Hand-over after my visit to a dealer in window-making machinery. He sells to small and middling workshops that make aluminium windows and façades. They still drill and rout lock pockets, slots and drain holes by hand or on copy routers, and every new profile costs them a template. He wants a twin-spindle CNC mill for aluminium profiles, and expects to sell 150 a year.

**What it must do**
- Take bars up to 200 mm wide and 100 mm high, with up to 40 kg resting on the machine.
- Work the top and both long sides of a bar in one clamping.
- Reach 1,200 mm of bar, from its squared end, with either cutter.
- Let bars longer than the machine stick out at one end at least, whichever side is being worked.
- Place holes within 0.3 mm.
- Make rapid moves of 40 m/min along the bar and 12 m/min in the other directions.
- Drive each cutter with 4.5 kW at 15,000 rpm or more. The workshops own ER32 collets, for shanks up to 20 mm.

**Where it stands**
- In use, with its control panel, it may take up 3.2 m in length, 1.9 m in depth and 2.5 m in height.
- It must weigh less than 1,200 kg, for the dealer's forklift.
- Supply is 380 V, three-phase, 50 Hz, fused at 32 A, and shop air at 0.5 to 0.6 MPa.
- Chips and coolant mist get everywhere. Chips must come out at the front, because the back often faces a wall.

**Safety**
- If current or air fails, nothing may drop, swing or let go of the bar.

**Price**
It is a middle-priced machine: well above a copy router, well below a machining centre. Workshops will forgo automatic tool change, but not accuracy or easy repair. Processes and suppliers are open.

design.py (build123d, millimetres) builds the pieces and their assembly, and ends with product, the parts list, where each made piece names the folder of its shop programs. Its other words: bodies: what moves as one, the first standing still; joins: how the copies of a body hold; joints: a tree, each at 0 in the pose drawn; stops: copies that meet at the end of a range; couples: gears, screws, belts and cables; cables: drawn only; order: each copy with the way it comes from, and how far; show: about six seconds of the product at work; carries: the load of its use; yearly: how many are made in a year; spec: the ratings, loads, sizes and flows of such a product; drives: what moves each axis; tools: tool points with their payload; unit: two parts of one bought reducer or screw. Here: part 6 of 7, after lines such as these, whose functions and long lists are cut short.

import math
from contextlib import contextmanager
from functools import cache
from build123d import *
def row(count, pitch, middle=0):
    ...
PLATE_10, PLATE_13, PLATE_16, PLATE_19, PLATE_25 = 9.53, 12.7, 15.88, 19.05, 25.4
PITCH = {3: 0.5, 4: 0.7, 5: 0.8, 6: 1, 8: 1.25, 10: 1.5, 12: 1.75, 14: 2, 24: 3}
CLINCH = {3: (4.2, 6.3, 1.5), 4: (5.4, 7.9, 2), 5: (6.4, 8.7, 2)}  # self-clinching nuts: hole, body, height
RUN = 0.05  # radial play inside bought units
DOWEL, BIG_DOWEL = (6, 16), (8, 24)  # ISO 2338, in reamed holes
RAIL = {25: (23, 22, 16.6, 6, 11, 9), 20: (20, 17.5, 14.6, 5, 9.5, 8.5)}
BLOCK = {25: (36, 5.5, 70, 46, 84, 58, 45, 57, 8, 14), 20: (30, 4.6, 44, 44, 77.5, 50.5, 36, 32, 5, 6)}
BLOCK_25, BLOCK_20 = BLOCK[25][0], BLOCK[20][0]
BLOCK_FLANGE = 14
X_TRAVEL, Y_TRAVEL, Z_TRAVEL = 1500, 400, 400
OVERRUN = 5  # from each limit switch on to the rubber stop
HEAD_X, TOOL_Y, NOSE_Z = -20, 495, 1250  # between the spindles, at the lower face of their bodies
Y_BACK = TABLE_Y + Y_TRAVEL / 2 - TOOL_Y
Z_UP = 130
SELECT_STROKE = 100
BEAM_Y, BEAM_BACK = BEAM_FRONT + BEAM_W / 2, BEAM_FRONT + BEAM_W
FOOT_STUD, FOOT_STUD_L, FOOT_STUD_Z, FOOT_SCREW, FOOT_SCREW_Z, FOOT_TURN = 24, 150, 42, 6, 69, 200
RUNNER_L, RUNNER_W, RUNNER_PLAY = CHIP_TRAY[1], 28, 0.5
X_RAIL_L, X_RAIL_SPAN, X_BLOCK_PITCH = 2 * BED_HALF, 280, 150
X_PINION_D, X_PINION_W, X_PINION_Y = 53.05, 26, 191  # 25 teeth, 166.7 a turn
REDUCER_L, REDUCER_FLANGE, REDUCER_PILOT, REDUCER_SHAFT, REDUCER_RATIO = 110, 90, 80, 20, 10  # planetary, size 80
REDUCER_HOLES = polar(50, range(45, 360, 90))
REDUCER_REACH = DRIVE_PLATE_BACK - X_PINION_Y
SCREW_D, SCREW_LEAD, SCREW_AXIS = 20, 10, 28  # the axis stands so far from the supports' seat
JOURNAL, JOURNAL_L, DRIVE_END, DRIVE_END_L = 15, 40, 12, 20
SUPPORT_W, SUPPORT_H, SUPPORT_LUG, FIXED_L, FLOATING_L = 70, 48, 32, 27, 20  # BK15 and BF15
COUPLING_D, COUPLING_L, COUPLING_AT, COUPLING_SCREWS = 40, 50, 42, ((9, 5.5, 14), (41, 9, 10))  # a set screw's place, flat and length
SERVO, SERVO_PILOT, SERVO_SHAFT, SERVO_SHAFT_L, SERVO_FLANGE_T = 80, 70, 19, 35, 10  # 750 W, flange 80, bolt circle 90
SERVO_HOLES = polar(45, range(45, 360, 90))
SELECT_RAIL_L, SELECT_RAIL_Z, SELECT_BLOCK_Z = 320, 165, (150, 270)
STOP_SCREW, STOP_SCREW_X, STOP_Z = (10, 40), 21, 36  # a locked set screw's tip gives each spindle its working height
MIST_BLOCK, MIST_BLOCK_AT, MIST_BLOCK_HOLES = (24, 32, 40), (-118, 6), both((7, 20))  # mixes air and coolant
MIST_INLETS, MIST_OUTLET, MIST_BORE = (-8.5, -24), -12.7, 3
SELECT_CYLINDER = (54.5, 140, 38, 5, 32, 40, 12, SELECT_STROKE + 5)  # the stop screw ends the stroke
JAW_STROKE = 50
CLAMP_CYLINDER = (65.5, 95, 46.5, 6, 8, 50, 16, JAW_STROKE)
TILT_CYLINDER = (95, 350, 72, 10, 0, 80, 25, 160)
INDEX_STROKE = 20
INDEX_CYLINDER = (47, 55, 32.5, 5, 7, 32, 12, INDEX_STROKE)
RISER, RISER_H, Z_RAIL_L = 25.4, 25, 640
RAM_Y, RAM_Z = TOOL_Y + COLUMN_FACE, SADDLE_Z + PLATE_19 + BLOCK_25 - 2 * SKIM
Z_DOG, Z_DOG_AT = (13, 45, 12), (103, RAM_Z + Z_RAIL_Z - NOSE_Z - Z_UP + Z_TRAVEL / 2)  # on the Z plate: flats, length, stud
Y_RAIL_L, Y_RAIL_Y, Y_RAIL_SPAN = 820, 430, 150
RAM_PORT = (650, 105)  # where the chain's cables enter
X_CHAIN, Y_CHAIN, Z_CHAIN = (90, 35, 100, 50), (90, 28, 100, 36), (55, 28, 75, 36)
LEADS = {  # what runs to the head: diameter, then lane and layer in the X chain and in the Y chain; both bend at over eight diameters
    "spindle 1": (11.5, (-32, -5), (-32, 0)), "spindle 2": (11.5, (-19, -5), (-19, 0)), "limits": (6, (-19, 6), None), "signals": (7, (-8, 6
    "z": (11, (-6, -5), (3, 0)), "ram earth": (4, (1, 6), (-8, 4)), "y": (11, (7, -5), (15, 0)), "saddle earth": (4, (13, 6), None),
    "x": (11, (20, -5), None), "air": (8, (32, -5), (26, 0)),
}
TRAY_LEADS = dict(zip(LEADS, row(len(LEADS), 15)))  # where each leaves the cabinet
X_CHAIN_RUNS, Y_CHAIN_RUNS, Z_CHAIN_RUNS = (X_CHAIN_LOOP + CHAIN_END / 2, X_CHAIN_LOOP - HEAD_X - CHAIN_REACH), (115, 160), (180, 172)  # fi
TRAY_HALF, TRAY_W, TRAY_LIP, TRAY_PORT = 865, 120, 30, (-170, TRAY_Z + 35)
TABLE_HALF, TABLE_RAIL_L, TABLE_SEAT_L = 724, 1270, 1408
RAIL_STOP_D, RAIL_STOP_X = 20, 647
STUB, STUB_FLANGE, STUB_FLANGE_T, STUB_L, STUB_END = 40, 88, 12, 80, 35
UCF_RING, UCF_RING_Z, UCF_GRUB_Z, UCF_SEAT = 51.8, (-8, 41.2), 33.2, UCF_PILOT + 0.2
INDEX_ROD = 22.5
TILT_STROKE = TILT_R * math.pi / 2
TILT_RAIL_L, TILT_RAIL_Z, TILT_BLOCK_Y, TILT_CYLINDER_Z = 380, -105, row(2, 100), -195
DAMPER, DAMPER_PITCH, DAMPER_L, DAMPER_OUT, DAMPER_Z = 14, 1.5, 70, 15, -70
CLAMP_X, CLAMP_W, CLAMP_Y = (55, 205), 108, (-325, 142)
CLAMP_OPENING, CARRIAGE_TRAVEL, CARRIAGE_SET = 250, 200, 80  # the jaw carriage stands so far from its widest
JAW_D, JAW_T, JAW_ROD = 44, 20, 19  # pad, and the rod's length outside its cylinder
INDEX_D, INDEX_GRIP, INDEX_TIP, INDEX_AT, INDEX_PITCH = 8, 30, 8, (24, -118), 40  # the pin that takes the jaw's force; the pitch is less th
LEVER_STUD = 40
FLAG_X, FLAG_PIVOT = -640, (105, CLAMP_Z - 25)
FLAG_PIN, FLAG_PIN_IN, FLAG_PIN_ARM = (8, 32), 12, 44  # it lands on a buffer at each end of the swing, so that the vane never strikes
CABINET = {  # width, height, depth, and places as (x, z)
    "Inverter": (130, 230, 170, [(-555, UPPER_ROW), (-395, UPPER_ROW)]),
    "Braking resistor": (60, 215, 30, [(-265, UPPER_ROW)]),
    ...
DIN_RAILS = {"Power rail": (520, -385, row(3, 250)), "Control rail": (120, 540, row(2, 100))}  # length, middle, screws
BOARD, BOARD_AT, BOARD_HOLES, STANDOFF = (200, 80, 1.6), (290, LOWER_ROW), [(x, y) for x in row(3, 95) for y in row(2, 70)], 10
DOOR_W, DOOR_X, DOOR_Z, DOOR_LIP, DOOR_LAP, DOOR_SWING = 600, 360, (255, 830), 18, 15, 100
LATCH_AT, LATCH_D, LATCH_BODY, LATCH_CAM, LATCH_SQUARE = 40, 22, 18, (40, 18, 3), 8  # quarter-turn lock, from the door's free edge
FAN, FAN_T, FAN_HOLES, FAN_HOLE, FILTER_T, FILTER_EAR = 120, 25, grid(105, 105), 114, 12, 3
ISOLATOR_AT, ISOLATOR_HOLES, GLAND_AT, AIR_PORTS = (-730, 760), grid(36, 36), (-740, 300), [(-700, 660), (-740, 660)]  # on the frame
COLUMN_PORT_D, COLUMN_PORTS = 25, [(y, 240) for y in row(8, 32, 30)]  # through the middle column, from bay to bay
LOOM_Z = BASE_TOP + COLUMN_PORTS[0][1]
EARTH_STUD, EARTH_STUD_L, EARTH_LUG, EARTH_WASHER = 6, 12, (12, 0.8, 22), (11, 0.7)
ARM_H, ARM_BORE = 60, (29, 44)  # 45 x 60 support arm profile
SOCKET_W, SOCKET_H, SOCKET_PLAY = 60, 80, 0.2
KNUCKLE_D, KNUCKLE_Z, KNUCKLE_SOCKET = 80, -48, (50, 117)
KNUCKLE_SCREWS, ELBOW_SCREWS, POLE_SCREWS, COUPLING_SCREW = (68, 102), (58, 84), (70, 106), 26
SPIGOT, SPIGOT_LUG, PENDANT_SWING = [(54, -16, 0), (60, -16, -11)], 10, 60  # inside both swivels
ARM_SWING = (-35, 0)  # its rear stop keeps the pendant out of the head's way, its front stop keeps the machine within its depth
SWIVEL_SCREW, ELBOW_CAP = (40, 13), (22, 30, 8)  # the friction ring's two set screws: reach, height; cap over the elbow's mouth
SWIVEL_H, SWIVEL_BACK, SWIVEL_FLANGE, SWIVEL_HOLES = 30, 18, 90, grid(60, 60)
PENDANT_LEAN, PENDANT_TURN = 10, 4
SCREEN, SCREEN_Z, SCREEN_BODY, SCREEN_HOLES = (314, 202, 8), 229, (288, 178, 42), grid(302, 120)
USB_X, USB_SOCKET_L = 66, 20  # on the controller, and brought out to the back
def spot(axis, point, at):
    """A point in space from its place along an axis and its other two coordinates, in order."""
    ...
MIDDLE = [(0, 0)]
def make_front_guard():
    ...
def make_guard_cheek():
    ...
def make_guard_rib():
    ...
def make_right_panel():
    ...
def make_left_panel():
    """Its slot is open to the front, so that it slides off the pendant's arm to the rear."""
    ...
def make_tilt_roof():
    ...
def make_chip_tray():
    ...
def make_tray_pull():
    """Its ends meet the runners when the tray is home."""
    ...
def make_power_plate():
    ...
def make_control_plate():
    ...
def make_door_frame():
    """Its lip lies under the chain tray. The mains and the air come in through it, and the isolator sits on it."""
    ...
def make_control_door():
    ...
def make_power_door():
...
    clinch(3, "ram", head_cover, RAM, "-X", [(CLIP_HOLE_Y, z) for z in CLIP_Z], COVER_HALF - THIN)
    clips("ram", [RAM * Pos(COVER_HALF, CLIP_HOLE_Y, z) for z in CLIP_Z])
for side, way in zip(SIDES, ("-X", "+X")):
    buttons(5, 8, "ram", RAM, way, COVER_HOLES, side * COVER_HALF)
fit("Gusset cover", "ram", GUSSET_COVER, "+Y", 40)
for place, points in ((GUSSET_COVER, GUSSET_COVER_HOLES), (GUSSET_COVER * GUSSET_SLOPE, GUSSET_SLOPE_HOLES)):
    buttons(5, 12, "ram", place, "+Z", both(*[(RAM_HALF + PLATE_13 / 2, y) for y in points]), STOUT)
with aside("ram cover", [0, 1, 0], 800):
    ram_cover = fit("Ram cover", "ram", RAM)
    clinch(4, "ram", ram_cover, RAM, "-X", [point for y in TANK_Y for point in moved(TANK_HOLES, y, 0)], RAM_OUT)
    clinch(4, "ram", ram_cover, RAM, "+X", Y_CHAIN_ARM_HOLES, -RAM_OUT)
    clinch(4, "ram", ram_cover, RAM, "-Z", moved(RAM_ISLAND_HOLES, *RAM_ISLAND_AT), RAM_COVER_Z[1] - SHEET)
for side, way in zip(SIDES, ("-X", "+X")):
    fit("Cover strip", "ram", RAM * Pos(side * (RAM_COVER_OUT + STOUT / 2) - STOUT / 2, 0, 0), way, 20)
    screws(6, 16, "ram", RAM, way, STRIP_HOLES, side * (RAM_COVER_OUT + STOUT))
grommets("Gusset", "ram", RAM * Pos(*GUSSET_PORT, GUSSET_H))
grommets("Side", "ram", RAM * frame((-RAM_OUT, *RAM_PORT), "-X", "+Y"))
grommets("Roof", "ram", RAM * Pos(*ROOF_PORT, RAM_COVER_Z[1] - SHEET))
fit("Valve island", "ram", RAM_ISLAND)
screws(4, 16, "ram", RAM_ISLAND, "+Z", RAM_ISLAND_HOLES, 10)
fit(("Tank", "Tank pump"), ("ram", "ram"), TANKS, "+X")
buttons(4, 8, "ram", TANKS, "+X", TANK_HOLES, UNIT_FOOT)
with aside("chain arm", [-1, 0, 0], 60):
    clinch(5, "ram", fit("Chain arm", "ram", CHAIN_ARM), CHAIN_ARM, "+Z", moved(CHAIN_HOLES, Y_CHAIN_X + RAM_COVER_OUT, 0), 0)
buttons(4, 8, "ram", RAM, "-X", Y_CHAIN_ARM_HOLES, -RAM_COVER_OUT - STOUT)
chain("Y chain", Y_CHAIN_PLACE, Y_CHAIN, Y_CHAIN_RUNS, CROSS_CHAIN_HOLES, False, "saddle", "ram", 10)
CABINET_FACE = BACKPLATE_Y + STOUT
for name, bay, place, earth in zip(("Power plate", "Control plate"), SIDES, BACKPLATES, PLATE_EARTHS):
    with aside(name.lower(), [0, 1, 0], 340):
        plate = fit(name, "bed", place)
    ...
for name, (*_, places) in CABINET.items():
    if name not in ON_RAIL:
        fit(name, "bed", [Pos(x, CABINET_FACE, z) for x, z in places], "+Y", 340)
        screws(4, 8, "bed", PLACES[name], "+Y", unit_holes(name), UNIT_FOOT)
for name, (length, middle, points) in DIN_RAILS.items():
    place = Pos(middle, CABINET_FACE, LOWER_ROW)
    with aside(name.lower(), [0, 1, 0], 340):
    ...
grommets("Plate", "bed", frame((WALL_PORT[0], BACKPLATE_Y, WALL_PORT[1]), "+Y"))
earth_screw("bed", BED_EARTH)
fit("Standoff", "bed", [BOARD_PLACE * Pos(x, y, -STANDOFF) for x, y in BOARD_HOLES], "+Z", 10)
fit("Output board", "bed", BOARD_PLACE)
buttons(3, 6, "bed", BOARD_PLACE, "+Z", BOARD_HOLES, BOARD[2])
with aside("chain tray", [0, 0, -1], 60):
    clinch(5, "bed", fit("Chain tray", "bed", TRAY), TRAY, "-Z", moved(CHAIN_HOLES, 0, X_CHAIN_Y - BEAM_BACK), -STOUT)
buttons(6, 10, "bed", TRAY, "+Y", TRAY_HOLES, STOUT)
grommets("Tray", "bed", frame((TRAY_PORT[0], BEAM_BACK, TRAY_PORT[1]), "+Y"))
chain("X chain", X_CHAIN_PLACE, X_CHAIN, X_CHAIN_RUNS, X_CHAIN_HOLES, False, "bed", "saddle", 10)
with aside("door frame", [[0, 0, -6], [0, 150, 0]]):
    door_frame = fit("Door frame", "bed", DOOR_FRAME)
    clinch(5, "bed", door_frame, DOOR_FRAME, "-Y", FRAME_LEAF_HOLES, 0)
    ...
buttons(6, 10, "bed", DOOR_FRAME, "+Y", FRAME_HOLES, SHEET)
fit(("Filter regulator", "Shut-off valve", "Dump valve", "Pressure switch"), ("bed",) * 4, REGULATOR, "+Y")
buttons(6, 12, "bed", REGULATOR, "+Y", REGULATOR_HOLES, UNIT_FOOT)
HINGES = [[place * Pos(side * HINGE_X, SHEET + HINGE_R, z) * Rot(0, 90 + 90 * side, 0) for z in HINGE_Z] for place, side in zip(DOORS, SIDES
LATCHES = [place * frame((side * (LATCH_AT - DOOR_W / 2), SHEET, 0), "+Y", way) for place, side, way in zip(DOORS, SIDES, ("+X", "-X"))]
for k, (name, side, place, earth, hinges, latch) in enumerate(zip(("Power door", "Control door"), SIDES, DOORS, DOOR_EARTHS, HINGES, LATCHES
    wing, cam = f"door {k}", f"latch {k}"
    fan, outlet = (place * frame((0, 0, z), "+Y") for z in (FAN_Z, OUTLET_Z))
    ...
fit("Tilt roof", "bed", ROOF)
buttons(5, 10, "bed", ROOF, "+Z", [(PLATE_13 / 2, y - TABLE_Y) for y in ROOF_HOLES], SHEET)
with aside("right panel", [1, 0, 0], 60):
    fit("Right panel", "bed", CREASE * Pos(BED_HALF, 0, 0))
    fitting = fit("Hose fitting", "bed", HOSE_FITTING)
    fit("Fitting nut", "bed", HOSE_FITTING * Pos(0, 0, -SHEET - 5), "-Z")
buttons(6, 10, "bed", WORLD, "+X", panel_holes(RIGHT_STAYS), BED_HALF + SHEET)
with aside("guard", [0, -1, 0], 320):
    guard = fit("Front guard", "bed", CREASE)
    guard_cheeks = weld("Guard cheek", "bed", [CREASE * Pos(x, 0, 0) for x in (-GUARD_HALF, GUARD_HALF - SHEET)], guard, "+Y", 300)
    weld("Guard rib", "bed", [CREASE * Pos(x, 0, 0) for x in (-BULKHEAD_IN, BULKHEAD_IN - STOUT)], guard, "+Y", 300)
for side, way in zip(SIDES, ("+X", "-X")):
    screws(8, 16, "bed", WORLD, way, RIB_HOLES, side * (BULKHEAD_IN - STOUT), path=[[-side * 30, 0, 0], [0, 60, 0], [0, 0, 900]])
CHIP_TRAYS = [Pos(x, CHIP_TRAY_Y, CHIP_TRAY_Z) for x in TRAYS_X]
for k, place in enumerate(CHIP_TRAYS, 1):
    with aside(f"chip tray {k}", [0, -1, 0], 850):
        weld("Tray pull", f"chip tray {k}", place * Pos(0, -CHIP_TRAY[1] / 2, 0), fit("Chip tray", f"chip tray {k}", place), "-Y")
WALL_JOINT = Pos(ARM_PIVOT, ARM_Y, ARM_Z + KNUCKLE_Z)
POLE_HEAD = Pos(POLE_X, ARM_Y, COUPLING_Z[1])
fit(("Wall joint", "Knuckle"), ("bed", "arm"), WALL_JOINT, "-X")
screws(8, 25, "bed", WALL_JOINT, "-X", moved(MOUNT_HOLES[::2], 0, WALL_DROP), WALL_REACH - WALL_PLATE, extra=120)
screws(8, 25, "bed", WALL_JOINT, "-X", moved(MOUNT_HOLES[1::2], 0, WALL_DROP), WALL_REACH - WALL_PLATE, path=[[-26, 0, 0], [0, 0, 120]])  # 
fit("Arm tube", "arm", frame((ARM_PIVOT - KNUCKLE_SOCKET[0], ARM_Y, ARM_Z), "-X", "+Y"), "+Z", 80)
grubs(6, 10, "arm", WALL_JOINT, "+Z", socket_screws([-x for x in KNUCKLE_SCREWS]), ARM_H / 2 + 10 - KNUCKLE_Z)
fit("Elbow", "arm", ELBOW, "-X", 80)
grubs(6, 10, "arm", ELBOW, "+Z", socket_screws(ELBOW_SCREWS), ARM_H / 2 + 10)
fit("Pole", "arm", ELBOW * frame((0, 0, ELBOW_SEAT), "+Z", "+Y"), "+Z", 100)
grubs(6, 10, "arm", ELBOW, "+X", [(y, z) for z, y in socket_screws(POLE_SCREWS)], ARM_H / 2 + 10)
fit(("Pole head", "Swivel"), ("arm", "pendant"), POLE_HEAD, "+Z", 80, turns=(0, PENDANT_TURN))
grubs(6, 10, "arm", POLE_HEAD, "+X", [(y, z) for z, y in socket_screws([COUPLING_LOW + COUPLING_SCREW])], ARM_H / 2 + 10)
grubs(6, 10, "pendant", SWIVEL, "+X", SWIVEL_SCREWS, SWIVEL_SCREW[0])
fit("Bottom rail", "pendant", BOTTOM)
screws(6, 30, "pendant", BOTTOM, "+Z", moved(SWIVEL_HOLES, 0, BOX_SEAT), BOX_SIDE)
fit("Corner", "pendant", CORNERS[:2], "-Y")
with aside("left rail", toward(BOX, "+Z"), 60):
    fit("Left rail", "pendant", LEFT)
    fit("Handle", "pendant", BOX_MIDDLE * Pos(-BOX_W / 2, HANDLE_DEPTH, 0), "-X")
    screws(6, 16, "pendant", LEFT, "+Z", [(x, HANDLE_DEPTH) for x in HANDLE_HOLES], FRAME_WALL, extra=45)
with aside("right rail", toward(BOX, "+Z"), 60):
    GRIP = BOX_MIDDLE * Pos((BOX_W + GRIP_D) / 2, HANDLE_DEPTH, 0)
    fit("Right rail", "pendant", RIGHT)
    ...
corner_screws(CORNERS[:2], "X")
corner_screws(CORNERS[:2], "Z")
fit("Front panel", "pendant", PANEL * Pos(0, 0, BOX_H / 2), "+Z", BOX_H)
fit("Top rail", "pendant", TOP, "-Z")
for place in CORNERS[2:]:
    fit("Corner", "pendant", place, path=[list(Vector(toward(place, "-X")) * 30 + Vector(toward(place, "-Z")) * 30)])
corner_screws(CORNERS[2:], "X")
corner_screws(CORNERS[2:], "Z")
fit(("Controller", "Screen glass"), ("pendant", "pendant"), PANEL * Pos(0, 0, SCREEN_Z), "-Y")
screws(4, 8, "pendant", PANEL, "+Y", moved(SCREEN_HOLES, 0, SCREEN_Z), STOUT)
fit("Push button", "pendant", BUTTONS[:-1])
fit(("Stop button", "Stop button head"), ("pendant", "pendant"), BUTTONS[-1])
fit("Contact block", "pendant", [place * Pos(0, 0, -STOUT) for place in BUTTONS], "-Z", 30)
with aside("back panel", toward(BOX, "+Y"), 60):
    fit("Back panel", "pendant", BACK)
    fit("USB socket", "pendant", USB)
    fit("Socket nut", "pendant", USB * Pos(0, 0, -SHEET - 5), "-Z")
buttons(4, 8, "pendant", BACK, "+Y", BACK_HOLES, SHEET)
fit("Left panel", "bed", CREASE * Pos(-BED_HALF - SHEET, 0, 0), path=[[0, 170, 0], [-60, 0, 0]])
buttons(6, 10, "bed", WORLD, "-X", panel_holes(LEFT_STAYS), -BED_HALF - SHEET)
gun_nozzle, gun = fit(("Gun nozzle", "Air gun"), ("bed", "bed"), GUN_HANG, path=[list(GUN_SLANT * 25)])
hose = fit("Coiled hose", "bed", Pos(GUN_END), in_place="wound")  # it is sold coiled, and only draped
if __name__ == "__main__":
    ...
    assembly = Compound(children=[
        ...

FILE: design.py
        *[place * make_nozzle() for place in PLACES["Nozzle"]],  # Nozzle
        *[place * make_spindle_carrier() for place in PLACES["Spindle carrier"]],  # Spindle carrier
        *[place * make_stop_dog() for place in PLACES["Stop dog"]],  # Stop dog
        *[place * make_select_cylinder() for place in PLACES["Select cylinder"]],  # Select cylinder
        *[place * make_select_rod() for place in PLACES["Select rod"]],  # Select rod
        *[place * make_spindle() for place in PLACES["Spindle"]],  # Spindle
        *[place * make_fan_cover() for place in PLACES["Fan cover"]],  # Fan cover
        *[place * make_terminal_box() for place in PLACES["Terminal box"]],  # Terminal box
        *[place * make_rating_plate() for place in PLACES["Rating plate"]],  # Rating plate
        *[place * make_spindle_shaft() for place in PLACES["Spindle shaft"]],  # Spindle shaft
        *[place * make_collet_nut() for place in PLACES["Collet nut"]],  # Collet nut
        *[place * make_chain_post() for place in PLACES["Chain post"]],  # Chain post
        *[place * make_stirrup() for place in PLACES["Stirrup"]],  # Stirrup
        *[place * make_clinch_nut(5) for place in PLACES["Clinch nut M5"]],  # Clinch nut M5
        *[place * make_z_chain_bracket() for place in PLACES["Z chain bracket"]],  # Z chain bracket
        *[place * make_z_chain() for place in PLACES["Z chain"]],  # Z chain
        *[place * make_head_cover() for place in PLACES["Head cover"]],  # Head cover
        *[place * make_hood() for place in PLACES["Hood"]],  # Hood
        *[place * make_clinch_nut(3) for place in PLACES["Clinch nut M3"]],  # Clinch nut M3
        *[place * make_gusset_cover() for place in PLACES["Gusset cover"]],  # Gusset cover
        *[place * make_ram_cover() for place in PLACES["Ram cover"]],  # Ram cover
        *[place * make_clinch_nut(4) for place in PLACES["Clinch nut M4"]],  # Clinch nut M4
        *[place * make_cover_strip() for place in PLACES["Cover strip"]],  # Cover strip
        *[place * make_grommet("Gusset grommet") for place in PLACES["Gusset grommet"]],  # Gusset grommet
        *[place * make_grommet("Side grommet") for place in PLACES["Side grommet"]],  # Side grommet
        *[place * make_grommet("Roof grommet") for place in PLACES["Roof grommet"]],  # Roof grommet
        *[place * make_valve_island() for place in PLACES["Valve island"]],  # Valve island
        *[place * make_tank() for place in PLACES["Tank"]],  # Tank
        *[place * make_tank_pump() for place in PLACES["Tank pump"]],  # Tank pump
        *[place * make_chain_arm() for place in PLACES["Chain arm"]],  # Chain arm
        *[place * make_y_chain_bracket() for place in PLACES["Y chain bracket"]],  # Y chain bracket
        *[place * make_y_chain() for place in PLACES["Y chain"]],  # Y chain
        *[place * make_power_plate() for place in PLACES["Power plate"]],  # Power plate
        *[place * make_earth_stud() for place in PLACES["Earth stud"]],  # Earth stud
        *[place * make_earth_nut() for place in PLACES["Earth nut"]],  # Earth nut
        *[place * make_control_plate() for place in PLACES["Control plate"]],  # Control plate
        *[place * make_inverter() for place in PLACES["Inverter"]],  # Inverter
        *[place * make_braking_resistor() for place in PLACES["Braking resistor"]],  # Braking resistor
        *[place * make_mains_filter() for place in PLACES["Mains filter"]],  # Mains filter
        *[place * make_servo_drive() for place in PLACES["Servo drive"]],  # Servo drive
        *[place * make_power_supply() for place in PLACES["Power supply"]],  # Power supply
        *[place * make_din_rail("Power rail") for place in PLACES["Power rail"]],  # Power rail
        *[place * make_supply_breaker() for place in PLACES["Supply breaker"]],  # Supply breaker
        *[place * make_servo_breaker() for place in PLACES["Servo breaker"]],  # Servo breaker
        *[place * make_breaker() for place in PLACES["Breaker"]],  # Breaker
        *[place * make_contactor() for place in PLACES["Contactor"]],  # Contactor
        *[place * make_terminal_block() for place in PLACES["Terminal block"]],  # Terminal block
        *[place * make_din_rail("Control rail") for place in PLACES["Control rail"]],  # Control rail
        *[place * make_safety_relay() for place in PLACES["Safety relay"]],  # Safety relay
        *[place * make_brake_relay() for place in PLACES["Brake relay"]],  # Brake relay
        *[place * make_grommet("Plate grommet") for place in PLACES["Plate grommet"]],  # Plate grommet
        *[place * make_standoff() for place in PLACES["Standoff"]],  # Standoff
        *[place * make_output_board() for place in PLACES["Output board"]],  # Output board
        *[place * make_chain_tray() for place in PLACES["Chain tray"]],  # Chain tray
        *[place * make_grommet("Tray grommet") for place in PLACES["Tray grommet"]],  # Tray grommet
        *[place * make_x_chain_bracket() for place in PLACES["X chain bracket"]],  # X chain bracket
        *[place * make_x_chain() for place in PLACES["X chain"]],  # X chain
        *[place * make_door_frame() for place in PLACES["Door frame"]],  # Door frame
        *[place * make_isolator() for place in PLACES["Isolator"]],  # Isolator
        *[place * make_isolator_knob() for place in PLACES["Isolator knob"]],  # Isolator knob
        *[place * make_grommet("Door grommet") for place in PLACES["Door grommet"]],  # Door grommet
        *[place * make_gland() for place in PLACES["Gland"]],  # Gland
        *[place * make_gland_nut() for place in PLACES["Gland nut"]],  # Gland nut
        *[place * make_filter_regulator() for place in PLACES["Filter regulator"]],  # Filter regulator
        *[place * make_shut_off_valve() for place in PLACES["Shut-off valve"]],  # Shut-off valve
        *[place * make_dump_valve() for place in PLACES["Dump valve"]],  # Dump valve
        *[place * make_pressure_switch() for place in PLACES["Pressure switch"]],  # Pressure switch
        *[place * make_power_door() for place in PLACES["Power door"]],  # Power door
        *[place * make_door_seal() for place in PLACES["Door seal"]],  # Door seal
        *[place * make_fan() for place in PLACES["Fan"]],  # Fan
        *[place * make_fan_filter() for place in PLACES["Fan filter"]],  # Fan filter
        *[place * make_door_lock() for place in PLACES["Door lock"]],  # Door lock
        *[place * make_lock_plug() for place in PLACES["Lock plug"]],  # Lock plug
        *[place * make_socket_nut() for place in PLACES["Socket nut"]],  # Socket nut
        *[place * make_lock_cam() for place in PLACES["Lock cam"]],  # Lock cam
        *[place * make_frame_leaf() for place in PLACES["Frame leaf"]],  # Frame leaf
        *[place * make_door_leaf() for place in PLACES["Door leaf"]],  # Door leaf

        *[place * make_control_door() for place in PLACES["Control door"]],  # Control door
        *[place * make_tilt_roof() for place in PLACES["Tilt roof"]],  # Tilt roof
        *[place * make_right_panel() for place in PLACES["Right panel"]],  # Right panel
        *[place * make_hose_fitting() for place in PLACES["Hose fitting"]],  # Hose fitting
        *[place * make_fitting_nut() for place in PLACES["Fitting nut"]],  # Fitting nut
        *[place * make_front_guard() for place in PLACES["Front guard"]],  # Front guard
        *[place * make_guard_cheek() for place in PLACES["Guard cheek"]],  # Guard cheek
        *[place * make_guard_rib() for place in PLACES["Guard rib"]],  # Guard rib
        *[place * make_chip_tray() for place in PLACES["Chip tray"]],  # Chip tray
        *[place * make_tray_pull() for place in PLACES["Tray pull"]],  # Tray pull
        *[place * make_wall_joint() for place in PLACES["Wall joint"]],  # Wall joint
        *[place * make_knuckle() for place in PLACES["Knuckle"]],  # Knuckle
        *[place * make_arm_tube() for place in PLACES["Arm tube"]],  # Arm tube
        *[place * make_elbow() for place in PLACES["Elbow"]],  # Elbow
        *[place * make_pole() for place in PLACES["Pole"]],  # Pole
        *[place * make_pole_head() for place in PLACES["Pole head"]],  # Pole head
        *[place * make_swivel() for place in PLACES["Swivel"]],  # Swivel
        *[place * make_bottom_rail() for place in PLACES["Bottom rail"]],  # Bottom rail
        *[place * make_corner() for place in PLACES["Corner"]],  # Corner
        *[place * make_left_rail() for place in PLACES["Left rail"]],  # Left rail
        *[place * make_handle() for place in PLACES["Handle"]],  # Handle
        *[place * make_right_rail() for place in PLACES["Right rail"]],  # Right rail
        *[place * make_grip_rail() for place in PLACES["Grip rail"]],  # Grip rail
        *[place * make_finger_pull() for place in PLACES["Finger pull"]],  # Finger pull
        *[place * make_front_panel() for place in PLACES["Front panel"]],  # Front panel
        *[place * make_top_rail() for place in PLACES["Top rail"]],  # Top rail
        *[place * make_controller() for place in PLACES["Controller"]],  # Controller
        *[place * make_screen_glass() for place in PLACES["Screen glass"]],  # Screen glass
        *[place * make_push_button() for place in PLACES["Push button"]],  # Push button
        *[place * make_stop_button() for place in PLACES["Stop button"]],  # Stop button
        *[place * make_stop_button_head() for place in PLACES["Stop button head"]],  # Stop button head
        *[place * make_contact_block() for place in PLACES["Contact block"]],  # Contact block
        *[place * make_back_panel() for place in PLACES["Back panel"]],  # Back panel
        *[place * make_usb_socket() for place in PLACES["USB socket"]],  # USB socket
        *[place * make_left_panel() for place in PLACES["Left panel"]],  # Left panel
        *[place * make_gun_nozzle() for place in PLACES["Gun nozzle"]],  # Gun nozzle
        *[place * make_air_gun() for place in PLACES["Air gun"]],  # Air gun
        *[place * make_coiled_hose() for place in PLACES["Coiled hose"]],  # Coiled hose
        *[place * make_button_screw(3, 6) for place in PLACES["Button screw M3x6"]],  # Button screw M3x6
        *[place * make_button_screw(3, 8) for place in PLACES["Button screw M3x8"]],  # Button screw M3x8
        *[place * make_button_screw(4, 8) for place in PLACES["Button screw M4x8"]],  # Button screw M4x8
        *[place * make_button_screw(4, 12) for place in PLACES["Button screw M4x12"]],  # Button screw M4x12
        *[place * make_button_screw(5, 8) for place in PLACES["Button screw M5x8"]],  # Button screw M5x8
        *[place * make_button_screw(5, 10) for place in PLACES["Button screw M5x10"]],  # Button screw M5x10
        *[place * make_button_screw(5, 12) for place in PLACES["Button screw M5x12"]],  # Button screw M5x12
        *[place * make_button_screw(6, 10) for place in PLACES["Button screw M6x10"]],  # Button screw M6x10
        *[place * make_button_screw(6, 12) for place in PLACES["Button screw M6x12"]],  # Button screw M6x12
        *[place * make_button_screw(6, 25) for place in PLACES["Button screw M6x25"]],  # Button screw M6x25
        *[place * make_cap_screw(3, 10) for place in PLACES["Cap screw M3x10"]],  # Cap screw M3x10
        *[place * make_cap_screw(3, 20) for place in PLACES["Cap screw M3x20"]],  # Cap screw M3x20
        *[place * make_cap_screw(4, 8) for place in PLACES["Cap screw M4x8"]],  # Cap screw M4x8
        *[place * make_cap_screw(4, 12) for place in PLACES["Cap screw M4x12"]],  # Cap screw M4x12
        *[place * make_cap_screw(4, 16) for place in PLACES["Cap screw M4x16"]],  # Cap screw M4x16
        *[place * make_cap_screw(4, 20) for place in PLACES["Cap screw M4x20"]],  # Cap screw M4x20
        *[place * make_cap_screw(4, 25) for place in PLACES["Cap screw M4x25"]],  # Cap screw M4x25
        *[place * make_cap_screw(4, 35) for place in PLACES["Cap screw M4x35"]],  # Cap screw M4x35
        *[place * make_cap_screw(5, 16) for place in PLACES["Cap screw M5x16"]],  # Cap screw M5x16
        *[place * make_cap_screw(5, 20) for place in PLACES["Cap screw M5x20"]],  # Cap screw M5x20
        *[place * make_cap_screw(5, 40) for place in PLACES["Cap screw M5x40"]],  # Cap screw M5x40
        *[place * make_cap_screw(5, 45) for place in PLACES["Cap screw M5x45"]],  # Cap screw M5x45
        *[place * make_cap_screw(5, 50) for place in PLACES["Cap screw M5x50"]],  # Cap screw M5x50
        *[place * make_cap_screw(5, 60) for place in PLACES["Cap screw M5x60"]],  # Cap screw M5x60
        *[place * make_cap_screw(5, 120) for place in PLACES["Cap screw M5x120"]],  # Cap screw M5x120
        *[place * make_cap_screw(6, 16) for place in PLACES["Cap screw M6x16"]],  # Cap screw M6x16
        *[place * make_cap_screw(6, 20) for place in PLACES["Cap screw M6x20"]],  # Cap screw M6x20
        *[place * make_cap_screw(6, 25) for place in PLACES["Cap screw M6x25"]],  # Cap screw M6x25
        *[place * make_cap_screw(6, 30) for place in PLACES["Cap screw M6x30"]],  # Cap screw M6x30
        *[place * make_cap_screw(6, 40) for place in PLACES["Cap screw M6x40"]],  # Cap screw M6x40
        *[place * make_cap_screw(6, 100) for place in PLACES["Cap screw M6x100"]],  # Cap screw M6x100
        *[place * make_cap_screw(8, 16) for place in PLACES["Cap screw M8x16"]],  # Cap screw M8x16
        *[place * make_cap_screw(8, 20) for place in PLACES["Cap screw M8x20"]],  # Cap screw M8x20
        *[place * make_cap_screw(8, 25) for place in PLACES["Cap screw M8x25"]],  # Cap screw M8x25
        *[place * make_cap_screw(8, 30) for place in PLACES["Cap screw M8x30"]],  # Cap screw M8x30
        *[place * make_cap_screw(8, 35) for place in PLACES["Cap screw M8x35"]],  # Cap screw M8x35
        *[place * make_cap_screw(8, 40) for place in PLACES["Cap screw M8x40"]],  # Cap screw M8x40
        *[place * make_cap_screw(10, 16) for place in PLACES["Cap screw M10x16"]],  # Cap screw M10x16
        *[place * make_cap_screw(10, 20) for place in PLACES["Cap screw M10x20"]],  # Cap screw M10x20
        *[place * make_cap_screw(10, 35) for place in PLACES["Cap screw M10x35"]],  # Cap screw M10x35
        *[place * make_cap_screw(12, 60) for place in PLACES["Cap screw M12x60"]],  # Cap screw M12x60
        *[place * make_dowel(6, 16) for place in PLACES["Dowel 6x16"]],  # Dowel 6x16
        *[place * make_dowel(8, 24) for place in PLACES["Dowel 8x24"]],  # Dowel 8x24
        *[place * make_dowel(8, 32) for place in PLACES["Dowel 8x32"]],  # Dowel 8x32
        *[place * make_set_screw(5, 16) for place in PLACES["Set screw M5x16"]],  # Set screw M5x16
        *[place * make_set_screw(6, 10) for place in PLACES["Set screw M6x10"]],  # Set screw M6x10
        *[place * make_set_screw(6, 14) for place in PLACES["Set screw M6x14"]],  # Set screw M6x14
        *[place * make_set_screw(6, 16) for place in PLACES["Set screw M6x16"]],  # Set screw M6x16
        *[place * make_set_screw(8, 8) for place in PLACES["Set screw M8x8"]],  # Set screw M8x8
        *[place * make_set_screw(10, 40) for place in PLACES["Set screw M10x40"]],  # Set screw M10x40
    ])


# ================================================================ the product
STEEL, SHEET_STEEL, ALLOY, EXTRUSION = "mild steel S235", "steel DC01", "aluminium 6061-T6", "aluminium 6063-T6"
GREY, BLACK, ANODISED = "#d6d6d6 paint", "#29292b paint", "aluminium"
MADE = [
    (STEEL, GREY, ["Base tube", "Cross tube", "Column", "Bulkhead", "Right bulkhead", "Brace", "Tie", "Beam", "X rail seat", "Rack seat", "Buffer lug", "Foot pad", "Stay", "Cylinder lug", "Damper lug",
                   "Runner lip", "Arm stub", "Arm flange", "Table tube", "Table seat", "Flag lug", "Table cheek", "Index cheek", "Hose rod", "Ram base", "Upright", "Ram side", "Riser"]),
    (SHEET_STEEL, GREY, ["Cabinet floor", "Rear wall", "Chute", "Front chute", "Chip ridge", "Runner", "Chip tray", "Tray pull", "Chain tray", "Door frame", "Power door", "Control door", "Tilt roof",
                         "Left panel", "Right panel", "Front guard", "Guard cheek", "Guard rib", "Gusset cover", "Ram cover", "Cover strip", "Chain arm", "Back panel"]),
    (STEEL, BLACK, ["Saddle", "Drive plate", "Z rib"]),
    (SHEET_STEEL, BLACK, ["Head cover", "Hood", "Stirrup", "Pinion guard", "Coupling guard"]),
    ("galvanised steel DX51D", "zinc steel", ["Power plate", "Control plate"]),
    (STEEL, "zinc steel", ["Foot"]),
    (STEEL, "blackened steel", ["Striker", "Jack plate", "Rack carrier", "Stop bar", "Stop dog", "Lock block", "Slot bar", "Work rest", "Index guide"]),
    ("alloy steel 42CrMo4", "steel", ["Index bolt"]),
    ("steel C45", "blackened steel", ["Drive shaft", "Idle shaft"]),
    ("steel C45", "steel", ["Tilt pinion", "Tilt rack", "Flag sleeve"]),
    (ALLOY, ANODISED, ["Y nut housing", "Z nut housing", "Motor bracket", "Z plate", "Spindle carrier", "Cylinder shelf", "Chain post", "Clamp base", "Fence", "Jaw carriage",
                       "Jaw pad", "Handle", "Grip rail"]),
    (ALLOY, "dark grey anodised aluminium", ["Stop flag"]),
    ("aluminium 5052-H32", ANODISED, ["Front panel"]),
    (EXTRUSION, ANODISED, ["Top rail", "Bottom rail", "Left rail", "Right rail"]),
    (EXTRUSION, GREY, ["Arm tube", "Pole"]),
    ("acetal (POM)", "#c8c8c4 plastic", ["Fence facing"]),
    ("acetal (POM)", "black plastic", ["Finger pull"]),
    ("PA6-GF30", "black plastic", ["Corner"]),
    ("FR4", "green plastic", ["Output board"]),
]


def threads(d, axis, points, start, end, male=False, pitch=None):
    return [{"male": male, "d": d, "pitch": pitch or PITCH[d], "from": list(spot(axis, point, start)), "to": list(spot(axis, point, end))} for point in points]


def stud(d, start, end, pitch=None):
    return threads(d, "Z", MIDDLE, start, end, True, pitch)


def tapped(d, start, end, pitch=None):
    return threads(d, "Z", MIDDLE, start, end, False, pitch)


def bought(name, material, finish, grams, *cut):
    return {"bought": name, "material": material, "finish": finish, "grams": round(grams, 1), **({"threads": sum(cut, [])} if cut else {})}


def rail_entry(size, length):
    return bought(f"profile rail size {size}, {length} long", "bearing steel", "steel", {25: 3.21, 20: 2.21}[size] * length)


MADE_PIECES = {name: {"folder": name.lower().replace(" ", "_"), "material": material, "finish": finish} for material, finish, names in MADE for name in names}
MADE_PIECES["Damper lug"]["threads"] = threads(DAMPER, "Y", MIDDLE, -PLATE_19 / 2, PLATE_19 / 2, pitch=DAMPER_PITCH)
RACK_SET = "helical rack and pinion set, module 2, 25 teeth, rack 24 x 24 x 1640"
REDUCER_UNIT = "planetary reducer size 80, ratio 10, 50 N m and 80 at peak, with clamp hub and key"
SERVO_UNIT = "AC servo motor 750 W 220 V, 2.4 N m, 3000 rpm, flange 80, 17-bit encoder"
BRAKE_SERVO_UNIT = SERVO_UNIT + ", with 24 V holding brake 3.2 N m"
SCREW_SET = "ball screw 20 x 10 with flanged nut, ends machined for BK15 and BF15"
FIXED_UNIT, FLOATING_UNIT = "BK15 support with paired angular contact bearings", "BF15 support with ball bearing 6002"
SPINDLE_UNIT = "air-cooled spindle motor 4.5 kW 380 V, 18000 rpm, ER32, with fan and thermistor"
UCF_UNIT = "piloted flange bearing unit UCFC208"
SELECT_UNIT, CLAMP_UNIT, INDEX_UNIT = (f"compact air cylinder {cylinder[5]} x {cylinder[7]}, double acting, with {switches}" for cylinder, switches in (
    (SELECT_CYLINDER, "reed switch"), (CLAMP_CYLINDER, "reed switch"), (INDEX_CYLINDER, "two reed switches")))
TILT_UNIT, VANE_UNIT = "three-position air cylinder 80 x 80 + 80 with reed switches", "vane actuator 180 degrees, 3.7 N m at 0.5 MPa, with two reed switches"
AIR_UNIT = "air service unit G1/4: lockable shut-off valve, filter regulator with gauge, soft-start and dump valve 24 V 2 W, pressure switch"
HINGE_UNIT, LATCH_UNIT = "screw-on cabinet hinge 50 long, with a stop at 100 degrees", "quarter-turn cabinet lock M22 with key"
TANK_UNIT, SCREEN_UNIT = "clear 0.9 l tank with air-driven, self-pulsing metering pump", "CNC controller with 13 inch touch screen, USB socket, EtherCAT and RS-485, 24 V 20 W"
STOP_UNIT = "emergency stop button 22 mm, 40 mm head, twist release"
WALL_UNIT, HEAD_UNIT, GUN_UNIT = "wall swivel joint for 45 x 60 support arm, with friction ring", "enclosure swivel coupling for 45 x 60 support arm, 10 degrees, with friction ring", "air blow gun with bent nozzle"
PLASTIC, DARK = "PA6", "black plastic"
BOUGHT = {
    **{name: {"bought": f"{SCREWS[name.split(' M')[0]]} M{name.split(' M')[1]}", "finish": "blackened steel"} for name in PLACES if name.split(" M")[0] in SCREWS},
    **{f"Clinch nut M{d}": {"bought": f"CLINCH M{d}"} for d in CLINCH},
    **{f"Dowel {d}x{length}": {"bought": f"ISO2338 {d}x{length}"} for d, length in (DOWEL, BIG_DOWEL, FLAG_PIN)},
    "Bearing bolt": bought("hex flange bolt M12 x 25, class 8.8, zinc plated, DIN 6921", "steel, class 8.8", "zinc steel", 45, stud(12, -3.5, -25)),
    "Stop nut": {"bought": f"ISO4032 M{STOP_SCREW[0]}"},
    "Index bush": bought("hardened drill bush DIN 179 A 15 x 16", "hardened steel", "steel", 25),
    "Guide bush": bought("hardened drill bush DIN 179 A 15 x 28", "hardened steel", "steel", 44),
    "Jaw facing": bought("oil-proof rubber washer 40 x 20 x 2, 70 Shore A", "rubber NBR", "black rubber", 2.4),
    "Earth stud": {"bought": f"STUD M{EARTH_STUD}x{EARTH_STUD_L}"},
    "Earth nut": {"bought": f"ISO4032 M{EARTH_STUD}"},
    "Foot stud": {"bought": f"ROD M{FOOT_STUD}x{FOOT_STUD_L}"},
    "Foot nut": {"bought": f"ISO4032 M{FOOT_STUD}"},
    "Pinion washer": bought("large washer DIN 440, 9 x 28 x 3", "steel", "zinc steel", 13),
    "Tilt washer": bought("shaft end washer 9 x 45 x 3", "steel", "zinc steel", 36),
    "Key": bought("parallel key DIN 6885 A 10 x 8 x 25", "steel C45", "steel", 14),
    "Standoff": bought("male-female hexagon standoff M3 x 10 + 6", "brass", "brass", 2, stud(3, 0, -6), tapped(3, STANDOFF, STANDOFF - 7)),
    "Z dog": bought("hexagon spacer M8 x 45 + 12, 13 across flats", "steel", "zinc steel", 55, stud(8, 0, -Z_DOG[2])),
    "Flag bush": bought("flanged composite bush 20 x 23 x 16.5, flange 30", "mild steel strip with sintered bronze and PTFE lining", "tin-plated steel", 15.8),
    "X rail": rail_entry(25, X_RAIL_L),
    "Y rail": rail_entry(25, Y_RAIL_L),
    "Z rail": rail_entry(20, Z_RAIL_L),
    "Select rail": rail_entry(25, SELECT_RAIL_L),
    "Table rail": rail_entry(25, TABLE_RAIL_L),
    "Tilt rail": rail_entry(25, TILT_RAIL_L),
    "Rail block": bought("flanged ball carriage size 25, 26.5 kN", "bearing steel", "steel", 590, threads(8, "Z", block_holes(25), BLOCK_25, BLOCK_25 - BLOCK_FLANGE)),
    "Y block": bought("flanged ball carriage size 25, 26.5 kN, for screws from below", "bearing steel", "steel", 590),
    "Z block": bought("ball carriage size 20, 17.8 kN", "bearing steel", "steel", 300, threads(5, "Z", block_holes(20), BLOCK_20, BLOCK_20 - BLOCK[20][-1])),
    "Buffer": bought("rubber buffer 25 x 20 with M6 stud", "rubber", "black rubber", 22, stud(6, 0, -18)),
    "Rail stop": bought("rubber buffer 20 x 15 with M6 stud", "rubber", "black rubber", 12, stud(6, 0, -12)),
    "Flag buffer": bought("rubber buffer 20 x 15 with steel face and M6 stud", "rubber", "black rubber", 16, stud(6, 0, -12)),
    "Limit sensor": bought("inductive block switch 24 V, 8 mm range", "PBT", DARK, 45),
    "Sensor box": bought("sensor distribution box 24 V with five M12 sockets", "PBT", DARK, 100),
    **{name: bought(f"{'sealed rubber cable entry' if name in ENTRIES else 'rubber grommet'} for an opening {length:g} x {width:g} in {sheet:g} sheet", "rubber", "black rubber",
                    make_grommet(name).volume * 0.0012)
       for name, (length, width, sheet) in GROMMETS.items()},
    "Earth washer": bought("serrated lock washer DIN 6798 A 6.4", "steel", "zinc steel", 0.4),
    "Earth lug": bought("ring lug M6 for a 4 mm2 earth wire", "copper", "zinc steel", 2),
    "Bearing housing": bought(UCF_UNIT, "cast iron", "#3c5a46 paint", 1360),
    "Bearing ring": bought(UCF_UNIT, "bearing steel", "steel", 640, threads(8, "X", [(0, UCF_GRUB_Z)], -UCF_RING / 2, -STUB / 2)),
    "X rack": bought(RACK_SET, "steel C45", "blackened steel", 6700),
    "X pinion": bought(RACK_SET, "hardened steel", "steel", 380),
    "Reducer": bought(REDUCER_UNIT, "steel", BLACK, 1900, threads(6, "Z", REDUCER_HOLES, 0, -16), threads(6, "Z", SERVO_HOLES, -REDUCER_L, 14 - REDUCER_L)),

    "Reducer output": bought(REDUCER_UNIT, "hardened steel", "steel", 560, tapped(8, REDUCER_REACH - 0.5, REDUCER_REACH - 18.5)),
    "Reducer input": bought(REDUCER_UNIT, "hardened steel", "steel", 240),
    "Servo": bought(SERVO_UNIT, "aluminium", BLACK, 2100),
    "Servo shaft": bought(SERVO_UNIT, "steel", "steel", 800),
    "Brake servo": bought(BRAKE_SERVO_UNIT, "aluminium", BLACK, 2800),
    "Brake servo shaft": bought(BRAKE_SERVO_UNIT, "steel", "steel", 800),
    "Ball screw": bought(SCREW_SET, "hardened steel", "steel", 1200, stud(JOURNAL, FIXED_L + 1, JOURNAL_L, 1)),
    "Ball nut": bought(SCREW_SET, "hardened steel", "steel", 340),
    "Lock nut": bought("bearing lock nut M15 x 1", "steel", "blackened steel", 19, tapped(JOURNAL, 0, 10, 1)),
    "Fixed support": bought(FIXED_UNIT, "steel", "blackened steel", 520),
    "Fixed bearing": bought(FIXED_UNIT, "bearing steel", "steel", 60),
    "Floating support": bought(FLOATING_UNIT, "steel", "blackened steel", 370),
    "Floating bearing": bought(FLOATING_UNIT, "bearing steel", "steel", 30),
    "Stop ring": bought("rubber stop ring 36 x 23 x 10", "rubber", "black rubber", 7),
    "Coupling": bought("backlash-free jaw coupling 40 x 50, bores 12 and 19", "aluminium", "aluminium", 135,
                       *[threads(6, "Y", [(0, z)], -COUPLING_D / 2, -d / 2) for (z, *_), d in zip(COUPLING_SCREWS, (DRIVE_END, SERVO_SHAFT))]),
    "Spindle": bought(SPINDLE_UNIT, "aluminium", "aluminium", 6300),
    "Fan cover": bought(SPINDLE_UNIT, "steel", BLACK, 300),
    "Terminal box": bought(SPINDLE_UNIT, PLASTIC, DARK, 120),
    "Rating plate": bought(SPINDLE_UNIT, "aluminium", "dark grey paint", 4),
    "Spindle shaft": bought(SPINDLE_UNIT, "hardened steel", "blackened steel", 3200),
    "Collet nut": bought(SPINDLE_UNIT, "hardened steel", "blackened steel", 150),
    "Nozzle": bought("jointed coolant hose with round nozzle, M10 stud", "acetal (POM)", "dark grey plastic", 30, stud(10, 0, 12)),
    "Mist fitting": bought("push-in fitting M10 for 4 mm tube", "brass", "chrome", 15, stud(10, 0, -6)),
    "Mist block": bought("mist coolant mixing block, ports M10", "aluminium", "aluminium", 70, threads(10, "Z", [(0, y) for y in MIST_INLETS], MIST_BLOCK[2], MIST_BLOCK[2] - 6.5),
                         threads(10, "Z", [(0, MIST_OUTLET)], 0, 12.5)),
    "Mist throttle": bought("air throttle with shut-off knob, for 4 mm tube", "aluminium", BLACK, 75),
    "Select cylinder": bought(SELECT_UNIT, "aluminium", "aluminium", 660),
    "Select rod": bought(SELECT_UNIT, "steel", "chrome", 190, stud(8, SELECT_ROD, SELECT_ROD + 13)),
    "Clamp cylinder": bought(CLAMP_UNIT, "aluminium", "aluminium", 620),
    "Clamp rod": bought(CLAMP_UNIT, "steel", "chrome", 200, tapped(10, JAW_ROD, JAW_ROD - 16)),
    "Tilt cylinder": bought(TILT_UNIT, "aluminium", "aluminium", 4200, threads(10, "Z", cylinder_holes(TILT_CYLINDER), 0, -18)),
    "Tilt rod": bought(TILT_UNIT, "steel", "chrome", 1000, tapped(12, TILT_ROD, TILT_ROD - 25)),
    "Index cylinder": bought(INDEX_UNIT, "aluminium", "aluminium", 230),
    "Index rod": bought(INDEX_UNIT, "steel", "chrome", 70, stud(8, INDEX_ROD, INDEX_ROD + 13)),
    "Damper": bought("hydraulic damper M14 x 1.5 with stop collar", "steel", "blackened steel", 70, stud(DAMPER, 0, -DAMPER_L, DAMPER_PITCH)),
    "Damper nut": bought("damper lock nut M14 x 1.5", "steel", "zinc steel", 8, tapped(DAMPER, 0, 6, DAMPER_PITCH)),
    "Vane actuator": bought(VANE_UNIT, "aluminium", "aluminium", 320),
    "Vane shaft": bought(VANE_UNIT, "steel", "steel", 60),
    "Valve island": bought("valve island with four 5/2 solenoid valves of 24 V 1 W, flow controls, pilot-operated check valves and four switch sockets", "aluminium", "dark grey paint", 480),
    "Bed island": bought("valve island with two 5/3, one bistable 5/2 and two 5/2 solenoid valves of 24 V 1 W, flow controls, pilot-operated check valves and switch sockets",
                         "aluminium", "dark grey paint", 620),
    "Filter regulator": bought(AIR_UNIT, "aluminium", "dark grey paint", 380),
    "Shut-off valve": bought(AIR_UNIT, "aluminium", "red paint", 170),
    "Dump valve": bought(AIR_UNIT, "aluminium", "dark grey paint", 330),
    "Pressure switch": bought(AIR_UNIT, "aluminium", BLACK, 140),
    "Clamping lever": bought("adjustable clamping lever M8 x 40, lever 63 mm, zinc", "zinc", BLACK, 90, stud(8, 0, -LEVER_STUD)),
    "Index pin": bought("ball lock pin 8 x 30, T handle, stainless, 28 kN double shear", "stainless steel 304", "stainless steel", 29),
    "Oil block": bought("oil metering distributor, three outlets", "aluminium", BLACK, 310),
    "Tank": bought(TANK_UNIT, "PC", "clear", 170),
    "Tank pump": bought(TANK_UNIT, "aluminium", "dark grey paint", 180),
    "X chain": bought("cable chain 90 x 35, radius 100", PLASTIC, DARK, 1010),
    "Y chain": bought("cable chain 90 x 28, radius 100", PLASTIC, DARK, 470),
    "Z chain": bought("cable chain 55 x 28, radius 75", PLASTIC, DARK, 350),
    "X chain bracket": bought("end bracket for cable chain 90 x 35", PLASTIC, DARK, 32),
    "Y chain bracket": bought("end bracket for cable chain 90 x 28", PLASTIC, DARK, 30),
    "Z chain bracket": bought("end bracket for cable chain 55 x 28", PLASTIC, DARK, 22),
    "Conduit clip": bought("conduit clip 18", PLASTIC, DARK, 5),
    "Inverter": bought("frequency inverter 5.5 kW 380 V 13 A, 0 to 600 Hz, with EtherCAT, safe torque off, its own heat sink and cooling fan", "PC", "dark grey plastic", 2900),
    "Braking resistor": bought("braking resistor 100 ohm 500 W", "aluminium", "aluminium", 750),
    "Mains filter": bought("three-phase mains filter 380 V 36 A", "steel", "zinc steel", 1700),
    **{name: bought(f"top-hat rail 35 x 7.5, EN 60715, {length} long", "steel", "zinc steel", 0.33 * length) for name, (length, *_) in DIN_RAILS.items()},
    "Breaker": bought("three-pole circuit breaker D32", PLASTIC, "white plastic", 360),
    "Servo breaker": bought("three-pole circuit breaker C10", PLASTIC, "white plastic", 360),
    "Supply breaker": bought("two-pole circuit breaker C4", PLASTIC, "white plastic", 240),
    "Contactor": bought("contactor 40 A with 24 V coil and mirror contact", PLASTIC, "grey plastic", 620),
    "Terminal block": bought("row of terminals 41 A with earth bar", PLASTIC, "grey plastic", 320),
    "Servo drive": bought("servo drive 750 W 220 V, 4.5 A, peak 13.5 A, with EtherCAT, safe torque off, limit inputs and brake output", "PC", DARK, 1300),
    "Power supply": bought("enclosed power supply 24 V 6.5 A with fuse", "aluminium", "aluminium", 520),
    "Safety relay": bought("two-channel safety relay 24 V with instant and delayed contacts and a feedback loop", PLASTIC, "yellow plastic", 330),
    "Brake relay": bought("coupling relay 24 V 6 A with suppressor", PLASTIC, "grey plastic", 60),
    "Fan filter": bought("louvred filter IP54 with mat, for a 120 fan", "ABS", "grey plastic", 70),
    "Door seal": bought("self-adhesive foam seal 9 x 4, closed to a frame", "foam", "black rubber", 12),
    "Frame leaf": bought(HINGE_UNIT, "zinc", BLACK, 70),
    "Door leaf": bought(HINGE_UNIT, "zinc", BLACK, 65),
    "Door lock": bought(LATCH_UNIT, "zinc", "chrome", 35, stud(LATCH_D, 0, -LATCH_BODY, 1.5)),
    "Lock plug": bought(LATCH_UNIT, "zinc", "chrome", 20, tapped(5, LATCH_SEAT - LATCH_CAM[2] + 0.2, LATCH_SEAT - LATCH_CAM[2] + 9.2)),
    "Lock cam": bought("cranked cam 40 long for a quarter-turn lock", "steel", "zinc steel", 22),
    "Fan": bought("axial fan 120 x 120 x 25, 24 V 4 W, 135 m3/h", "PBT", DARK, 140, threads(4, "Z", FAN_HOLES, 0, -FAN_T)),
    "Isolator": bought("three-pole panel isolator switch 40 A", PLASTIC, "grey plastic", 190, threads(4, "Z", ISOLATOR_HOLES, 0, -12), tapped(3, 20, 11)),
    "Isolator knob": bought("padlockable knob for the isolator", PLASTIC, "red plastic", 25),
    "Gland": bought("cable gland M25 x 1.5", PLASTIC, DARK, 18, stud(25, 0, -10, 1.5)),
    "Gland nut": bought("gland nut M25 x 1.5", PLASTIC, DARK, 3, tapped(25, 0, 5, 1.5)),
    "Controller": bought(SCREEN_UNIT, "ABS", "#303032 plastic", 1900, threads(4, "Y", SCREEN_HOLES, 0, -6)),
    "Screen glass": bought(SCREEN_UNIT, "glass", "#606264 plastic", 160),
    "USB socket": bought("panel USB socket 22 mm with lead", PLASTIC, DARK, 14, stud(22, 0, -USB_SOCKET_L, 1.5)),
    "Socket nut": bought("panel nut M22 x 1.5", PLASTIC, DARK, 2, tapped(22, 0, 5, 1.5)),
    "Push button": bought("industrial push button 22 mm, momentary, raised", PLASTIC, DARK, 18, stud(22, 0, -18, 1.5)),
    "Stop button": bought(STOP_UNIT, PLASTIC, DARK, 14, stud(22, 0, -18, 1.5)),
    "Stop button head": bought(STOP_UNIT, PLASTIC, "#a8323c plastic", 14),
    "Contact block": bought("fixing collar with two contacts, 10 A, for 22 mm buttons", PLASTIC, "grey plastic", 30, tapped(22, 0, -16, 1.5)),
    "Wall joint": bought(WALL_UNIT, "aluminium", GREY, 1200),
    "Knuckle": bought(WALL_UNIT, "aluminium", GREY, 1100, threads(6, "Z", socket_screws([-x for x in KNUCKLE_SCREWS]), SOCKET_H / 2 - KNUCKLE_Z, ARM_H / 2 - KNUCKLE_Z)),
    "Elbow": bought("elbow for 45 x 60 support arm", "aluminium", GREY, 1150, threads(6, "Z", socket_screws(ELBOW_SCREWS), SOCKET_H / 2, ARM_H / 2),
                    threads(6, "X", [(y, z) for z, y in socket_screws(POLE_SCREWS)], SOCKET_H / 2, ARM_H / 2)),
    "Pole head": bought(HEAD_UNIT, "aluminium", GREY, 400, threads(6, "X", [(y, z) for z, y in socket_screws([COUPLING_LOW + COUPLING_SCREW])], SOCKET_H / 2, ARM_H / 2)),
    "Swivel": bought(HEAD_UNIT, "aluminium", GREY, 520, threads(6, "X", SWIVEL_SCREWS, SWIVEL_SCREW[0], SWIVEL_SCREW[0] - 10),
                     [{"male": False, "d": 6, "pitch": 1, **{end: list((SWIVEL_FACE * Pos(x, y, z)).position) for end, z in (("from", 0), ("to", -14))}} for x, y in SWIVEL_HOLES]),
    "Hose fitting": bought("bulkhead push-in fitting M14 x 1 for 8 x 5 hose", "brass", "chrome", 40, stud(14, 0, -14, 1)),
    "Fitting nut": bought("bulkhead nut M14 x 1", "brass", "chrome", 4, tapped(14, 0, 5, 1)),
    "Gun nozzle": bought(GUN_UNIT, "steel", "steel", 12),
    "Air gun": bought(GUN_UNIT, "acetal (POM)", "#d9682a plastic", 95),
    "Coiled hose": bought("coiled air hose 8 x 5, 7.5 m", "TPU", DARK, 280),
}


def slide(name, on, moves, place, axis, limits, **more):
    return {"name": name, "type": "slide", "on": on, "moves": moves, "at": list(place.position), "axis": axis, "range": limits, **more}


def hinge(name, on, moves, place, axis, limits=None, **more):
    return {"name": name, "type": "hinge", "on": on, "moves": moves, "at": list(place.position), "axis": axis, **({"range": limits} if limits else {}), **more}


def stops(joint, *pairs):
    return [{"joint": joint, "at": at, "between": list(pair)} for at, pair in zip(JOINTS[joint]["range"], pairs)]


def copies_of(name, body):
    return [copy for copy in BODIES[body] if copy.rsplit("-", 1)[0] == name]


CLAMP_GAP = CLAMP_X[1] - CLAMP_X[0] - CLAMP_W
CLAMP_RANGES = [FLAG_X + CLAMP_W / 2 - CLAMP_X[0], CLAMP_GAP], [-CLAMP_GAP, RAIL_STOP_X - math.sqrt(RAIL_STOP_D**2 - (RAIL[25][2] + 2 * RUN) ** 2) / 2 - BLOCK[25][4] / 2 - CLAMP_X[1]]
JOINTS = {joint["name"]: joint for joint in [
    slide("x", "bed", "saddle", SADDLE, [1, 0, 0], row(2, X_TRAVEL + 2 * OVERRUN, -HEAD_X)),
    slide("y", "saddle", "ram", RAM, [0, 1, 0], row(2, Y_TRAVEL + 2 * OVERRUN, Y_BACK - Y_TRAVEL / 2)),
    slide("z", "ram", "slide", SLIDE, [0, 0, 1], row(2, Z_TRAVEL + 2 * OVERRUN, Z_UP - Z_TRAVEL / 2), after={"x": -350}),  # the whole depth is used beside the clamps
    hinge("x pinion", "saddle", "x pinion", REDUCER, [0, -1, 0]),
    hinge("x rotor", "saddle", "x rotor", REDUCER, [0, -1, 0]),
    hinge("y screw", "ram", "y screw", Y_DRIVE, [0, 1, 0]),
    hinge("z screw", "ram", "z screw", Z_DRIVE, [0, 0, 1]),
    hinge("tilt", "bed", "table", TABLE, [1, 0, 0], [-90, 90], after={"z": Z_UP, "index": INDEX_STROKE}),  # the bolt locks it at -90, 0 and 90
    slide("index", "bed", "index", GUIDE, [1, 0, 0], [0, INDEX_STROKE]),
    slide("tilt rack", "bed", "tilt rack", TILT_RAIL, [0, 1, 0], [-TILT_STROKE, TILT_STROKE]),
    hinge("flag", "table", "flag", FLAG, [-1, 0, 0], [0, 90]),
    hinge("arm", "bed", "arm", WALL_JOINT, [0, 0, 1], list(ARM_SWING), holds_by=["Wall joint-1", "Knuckle-1"]),
    hinge("pendant", "arm", "pendant", POLE_HEAD, [0, 0, 1], row(2, 2 * PENDANT_SWING, -PENDANT_TURN), holds_by=["Pole head-1", "Swivel-1"]),
    *[joint for k in (1, 2) for joint in (
        slide(f"select {k}", "slide", f"carrier {k}", SPINDLES[k - 1], [0, 0, -1], [0, SELECT_STROKE]),
        hinge(f"spindle {k}", f"carrier {k}", f"spindle {k}", SPINDLES[k - 1], [0, 0, -1]),
        slide(f"clamp {k}", "table", f"clamp {k}", CLAMPS[k - 1], [1, 0, 0], CLAMP_RANGES[k - 1], holds_by=[*copies_of("Clamping lever", f"clamp {k}"), "Table tube-1"]),
        slide(f"jaw carriage {k}", f"clamp {k}", f"jaw carriage {k}", CARRIAGES[k - 1], [0, 1, 0], [-CARRIAGE_SET, CARRIAGE_TRAVEL - CARRIAGE_SET],
              after={f"index pin {k}": INDEX_GRIP + INDEX_TIP}, holds_by=[f"Index pin-{k}", f"Clamp base-{k}"]),
        slide(f"index pin {k}", f"jaw carriage {k}", f"index pin {k}", PLACES["Index pin"][k - 1], [0, 0, 1], [0, INDEX_GRIP + INDEX_TIP], loose=True),  # its balls keep it in until its button is pressed
        slide(f"jaw {k}", f"jaw carriage {k}", f"jaw {k}", CLAMP_CYLINDERS[k - 1], [0, 1, 0], [0, JAW_STROKE]),
        slide(f"chip tray {k}", "bed", f"chip tray {k}", CHIP_TRAYS[k - 1], [0, -1, 0], [0, RUNNER_L], comes_out=True),
        hinge(f"door {k}", "bed", f"door {k}", HINGES[k - 1][0], toward(HINGES[k - 1][0], "+Z"), [0, DOOR_SWING], after={f"latch {k}": 90}, holds_by="hand"),
        hinge(f"latch {k}", f"door {k}", f"latch {k}", LATCHES[k - 1], [0, 1, 0], [0, 90], holds_by=[f"Lock cam-{k}", "Door frame-1"]),
    )],
]}

SERVO_RATED, SERVO_PEAK, SERVO_RPM, GEAR_SHARE, AIR = 2.4, 7.2, 3000, 0.9, 0.5  # N m, N m, rpm, efficiency, MPa
X_FORCE, SCREW_FORCE = 2000 * REDUCER_RATIO * GEAR_SHARE / X_PINION_D, 2000 * math.pi * GEAR_SHARE / SCREW_LEAD  # N for each N m of the motor


def servo_drive(joint, by, force, speed, **more):
    return {"joint": joint, "by": by, "rated": round(SERVO_RATED * force), "peak": round(SERVO_PEAK * force), "speed": round(speed), **more}


def air_drive(joint, by, cylinder, speed, lever=1, pulls=True):
    """One that also works by pulling is rated on its rod's side."""
    force = round(AIR * math.pi * (cylinder[5] ** 2 - pulls * cylinder[6] ** 2) / 4 * lever * GEAR_SHARE)
    return {"joint": joint, "by": by, "rated": force, "peak": force, "speed": speed}


def route(d, *legs, finish="black rubber"):
    """A cable along the corners of each leg, bent to more than three diameters; it hangs free from one link to the next."""
    through = []
    for body, *corners in legs:
        points = [Vector(corner) for corner in corners]
        ways = [(b - a).normalized() for a, b in zip(points, points[1:])]
        marks = [(points[0], ways[0])]
        for point, before, after in zip(points[1:], ways, ways[1:]):
            reach = 3.3 * d * math.tan(math.radians(before.get_angle(after)) / 2)
            marks += [(point - before * reach, before), (point + after * reach, after)] if reach > 0.5 else []
        through += [[body, [round(v, 1) for v in point], [round(v, 3) for v in way]] for point, way in marks + [(points[-1], ways[-1])]]
    return {"d": d, "finish": finish, "through": through}


def on(place, *points):
    return [(place * Pos(point)).position for point in points]


def terminal(name, k=0, aside_by=0):
    """The way from a unit's terminal to the loom that runs between the two rows."""
    _, height, depth, places = CABINET[name]
    x, y, z = places[k][0] + aside_by, CABINET_FACE + 0.85 * depth, places[k][1]
    if z > LOOM_Z:
        return [(x, y, z - 0.3 * height), (x, y, LOOM_Z)]
    return [(x, y, z - 0.3 * height), (x, y, z - 100), (x, LOOM_Y, z - 100), (x, LOOM_Y, LOOM_Z)]


def lug_way(place, height=LOOM_Z):
    """From an earth lug straight up."""
    start, above = on(place, (0, EARTH_LUG[2], 3.5), (0, 50, 3.5))
    return [start, (above.X, above.Y, height)]


def across(way=1, port=None):
    """Through the middle column, from the power bay to the control bay: in a port of its own, or in the next free lane."""
    y, z = LANES.pop() if port is None else (BEAM_Y + COLUMN_PORTS[port][0], LOOM_Z)
    return [(side * way * 85, y, z) for side in SIDES]


def wire(d, start, end, *between, **finish):
    return route(d, ("bed", *start, *between, *end[::-1]), **finish)


def runs_in(place, size, runs, lane, layer=0):
    """A cable's way in a chain: from the fixed end round the loop, and on to the moving end."""
    radius = size[2] + layer
    loop = [(-0.4 * radius, lane, -radius), (-0.97 * radius, lane, -0.4 * radius), (-0.97 * radius, lane, 0.4 * radius), (-0.6 * radius, lane, 0.8 * radius)]
    return on(place, (runs[0], lane, -radius), *loop), on(place, (-0.1 * radius, lane, radius), (runs[1], lane, radius))


def to_saddle(source, lead):
    d, lane, _ = LEADS[lead]
    fixed, moving = runs_in(X_CHAIN_PLACE, X_CHAIN, X_CHAIN_RUNS, *lane)
    x, z = TRAY_PORT[0] + TRAY_LEADS[lead], TRAY_PORT[1]
    return ("bed", *source, (x, 1090, LOOM_Z + 190), (x, 1090, z), (x, max(fixed[0].Y, BEAM_BACK + 6 + 3.3 * d), z), *fixed), moving


def into_ram(lane, layer):
    """Along the Y chain from its fixed end, and through the side of the ram's cover."""
    fixed, moving = runs_in(Y_CHAIN_PLACE, Y_CHAIN, Y_CHAIN_RUNS, lane, layer)
    port, level = RAM_PORT[0] + lane, RAM_PORT[1] - 6 + layer
    outside = moving[1].X - HEAD_X
    return fixed, ["ram", moving[0], (moving[1].X, RAM_Y + port, moving[1].Z), *on(RAM, (outside, port, level), (lane - 25, port, level))]
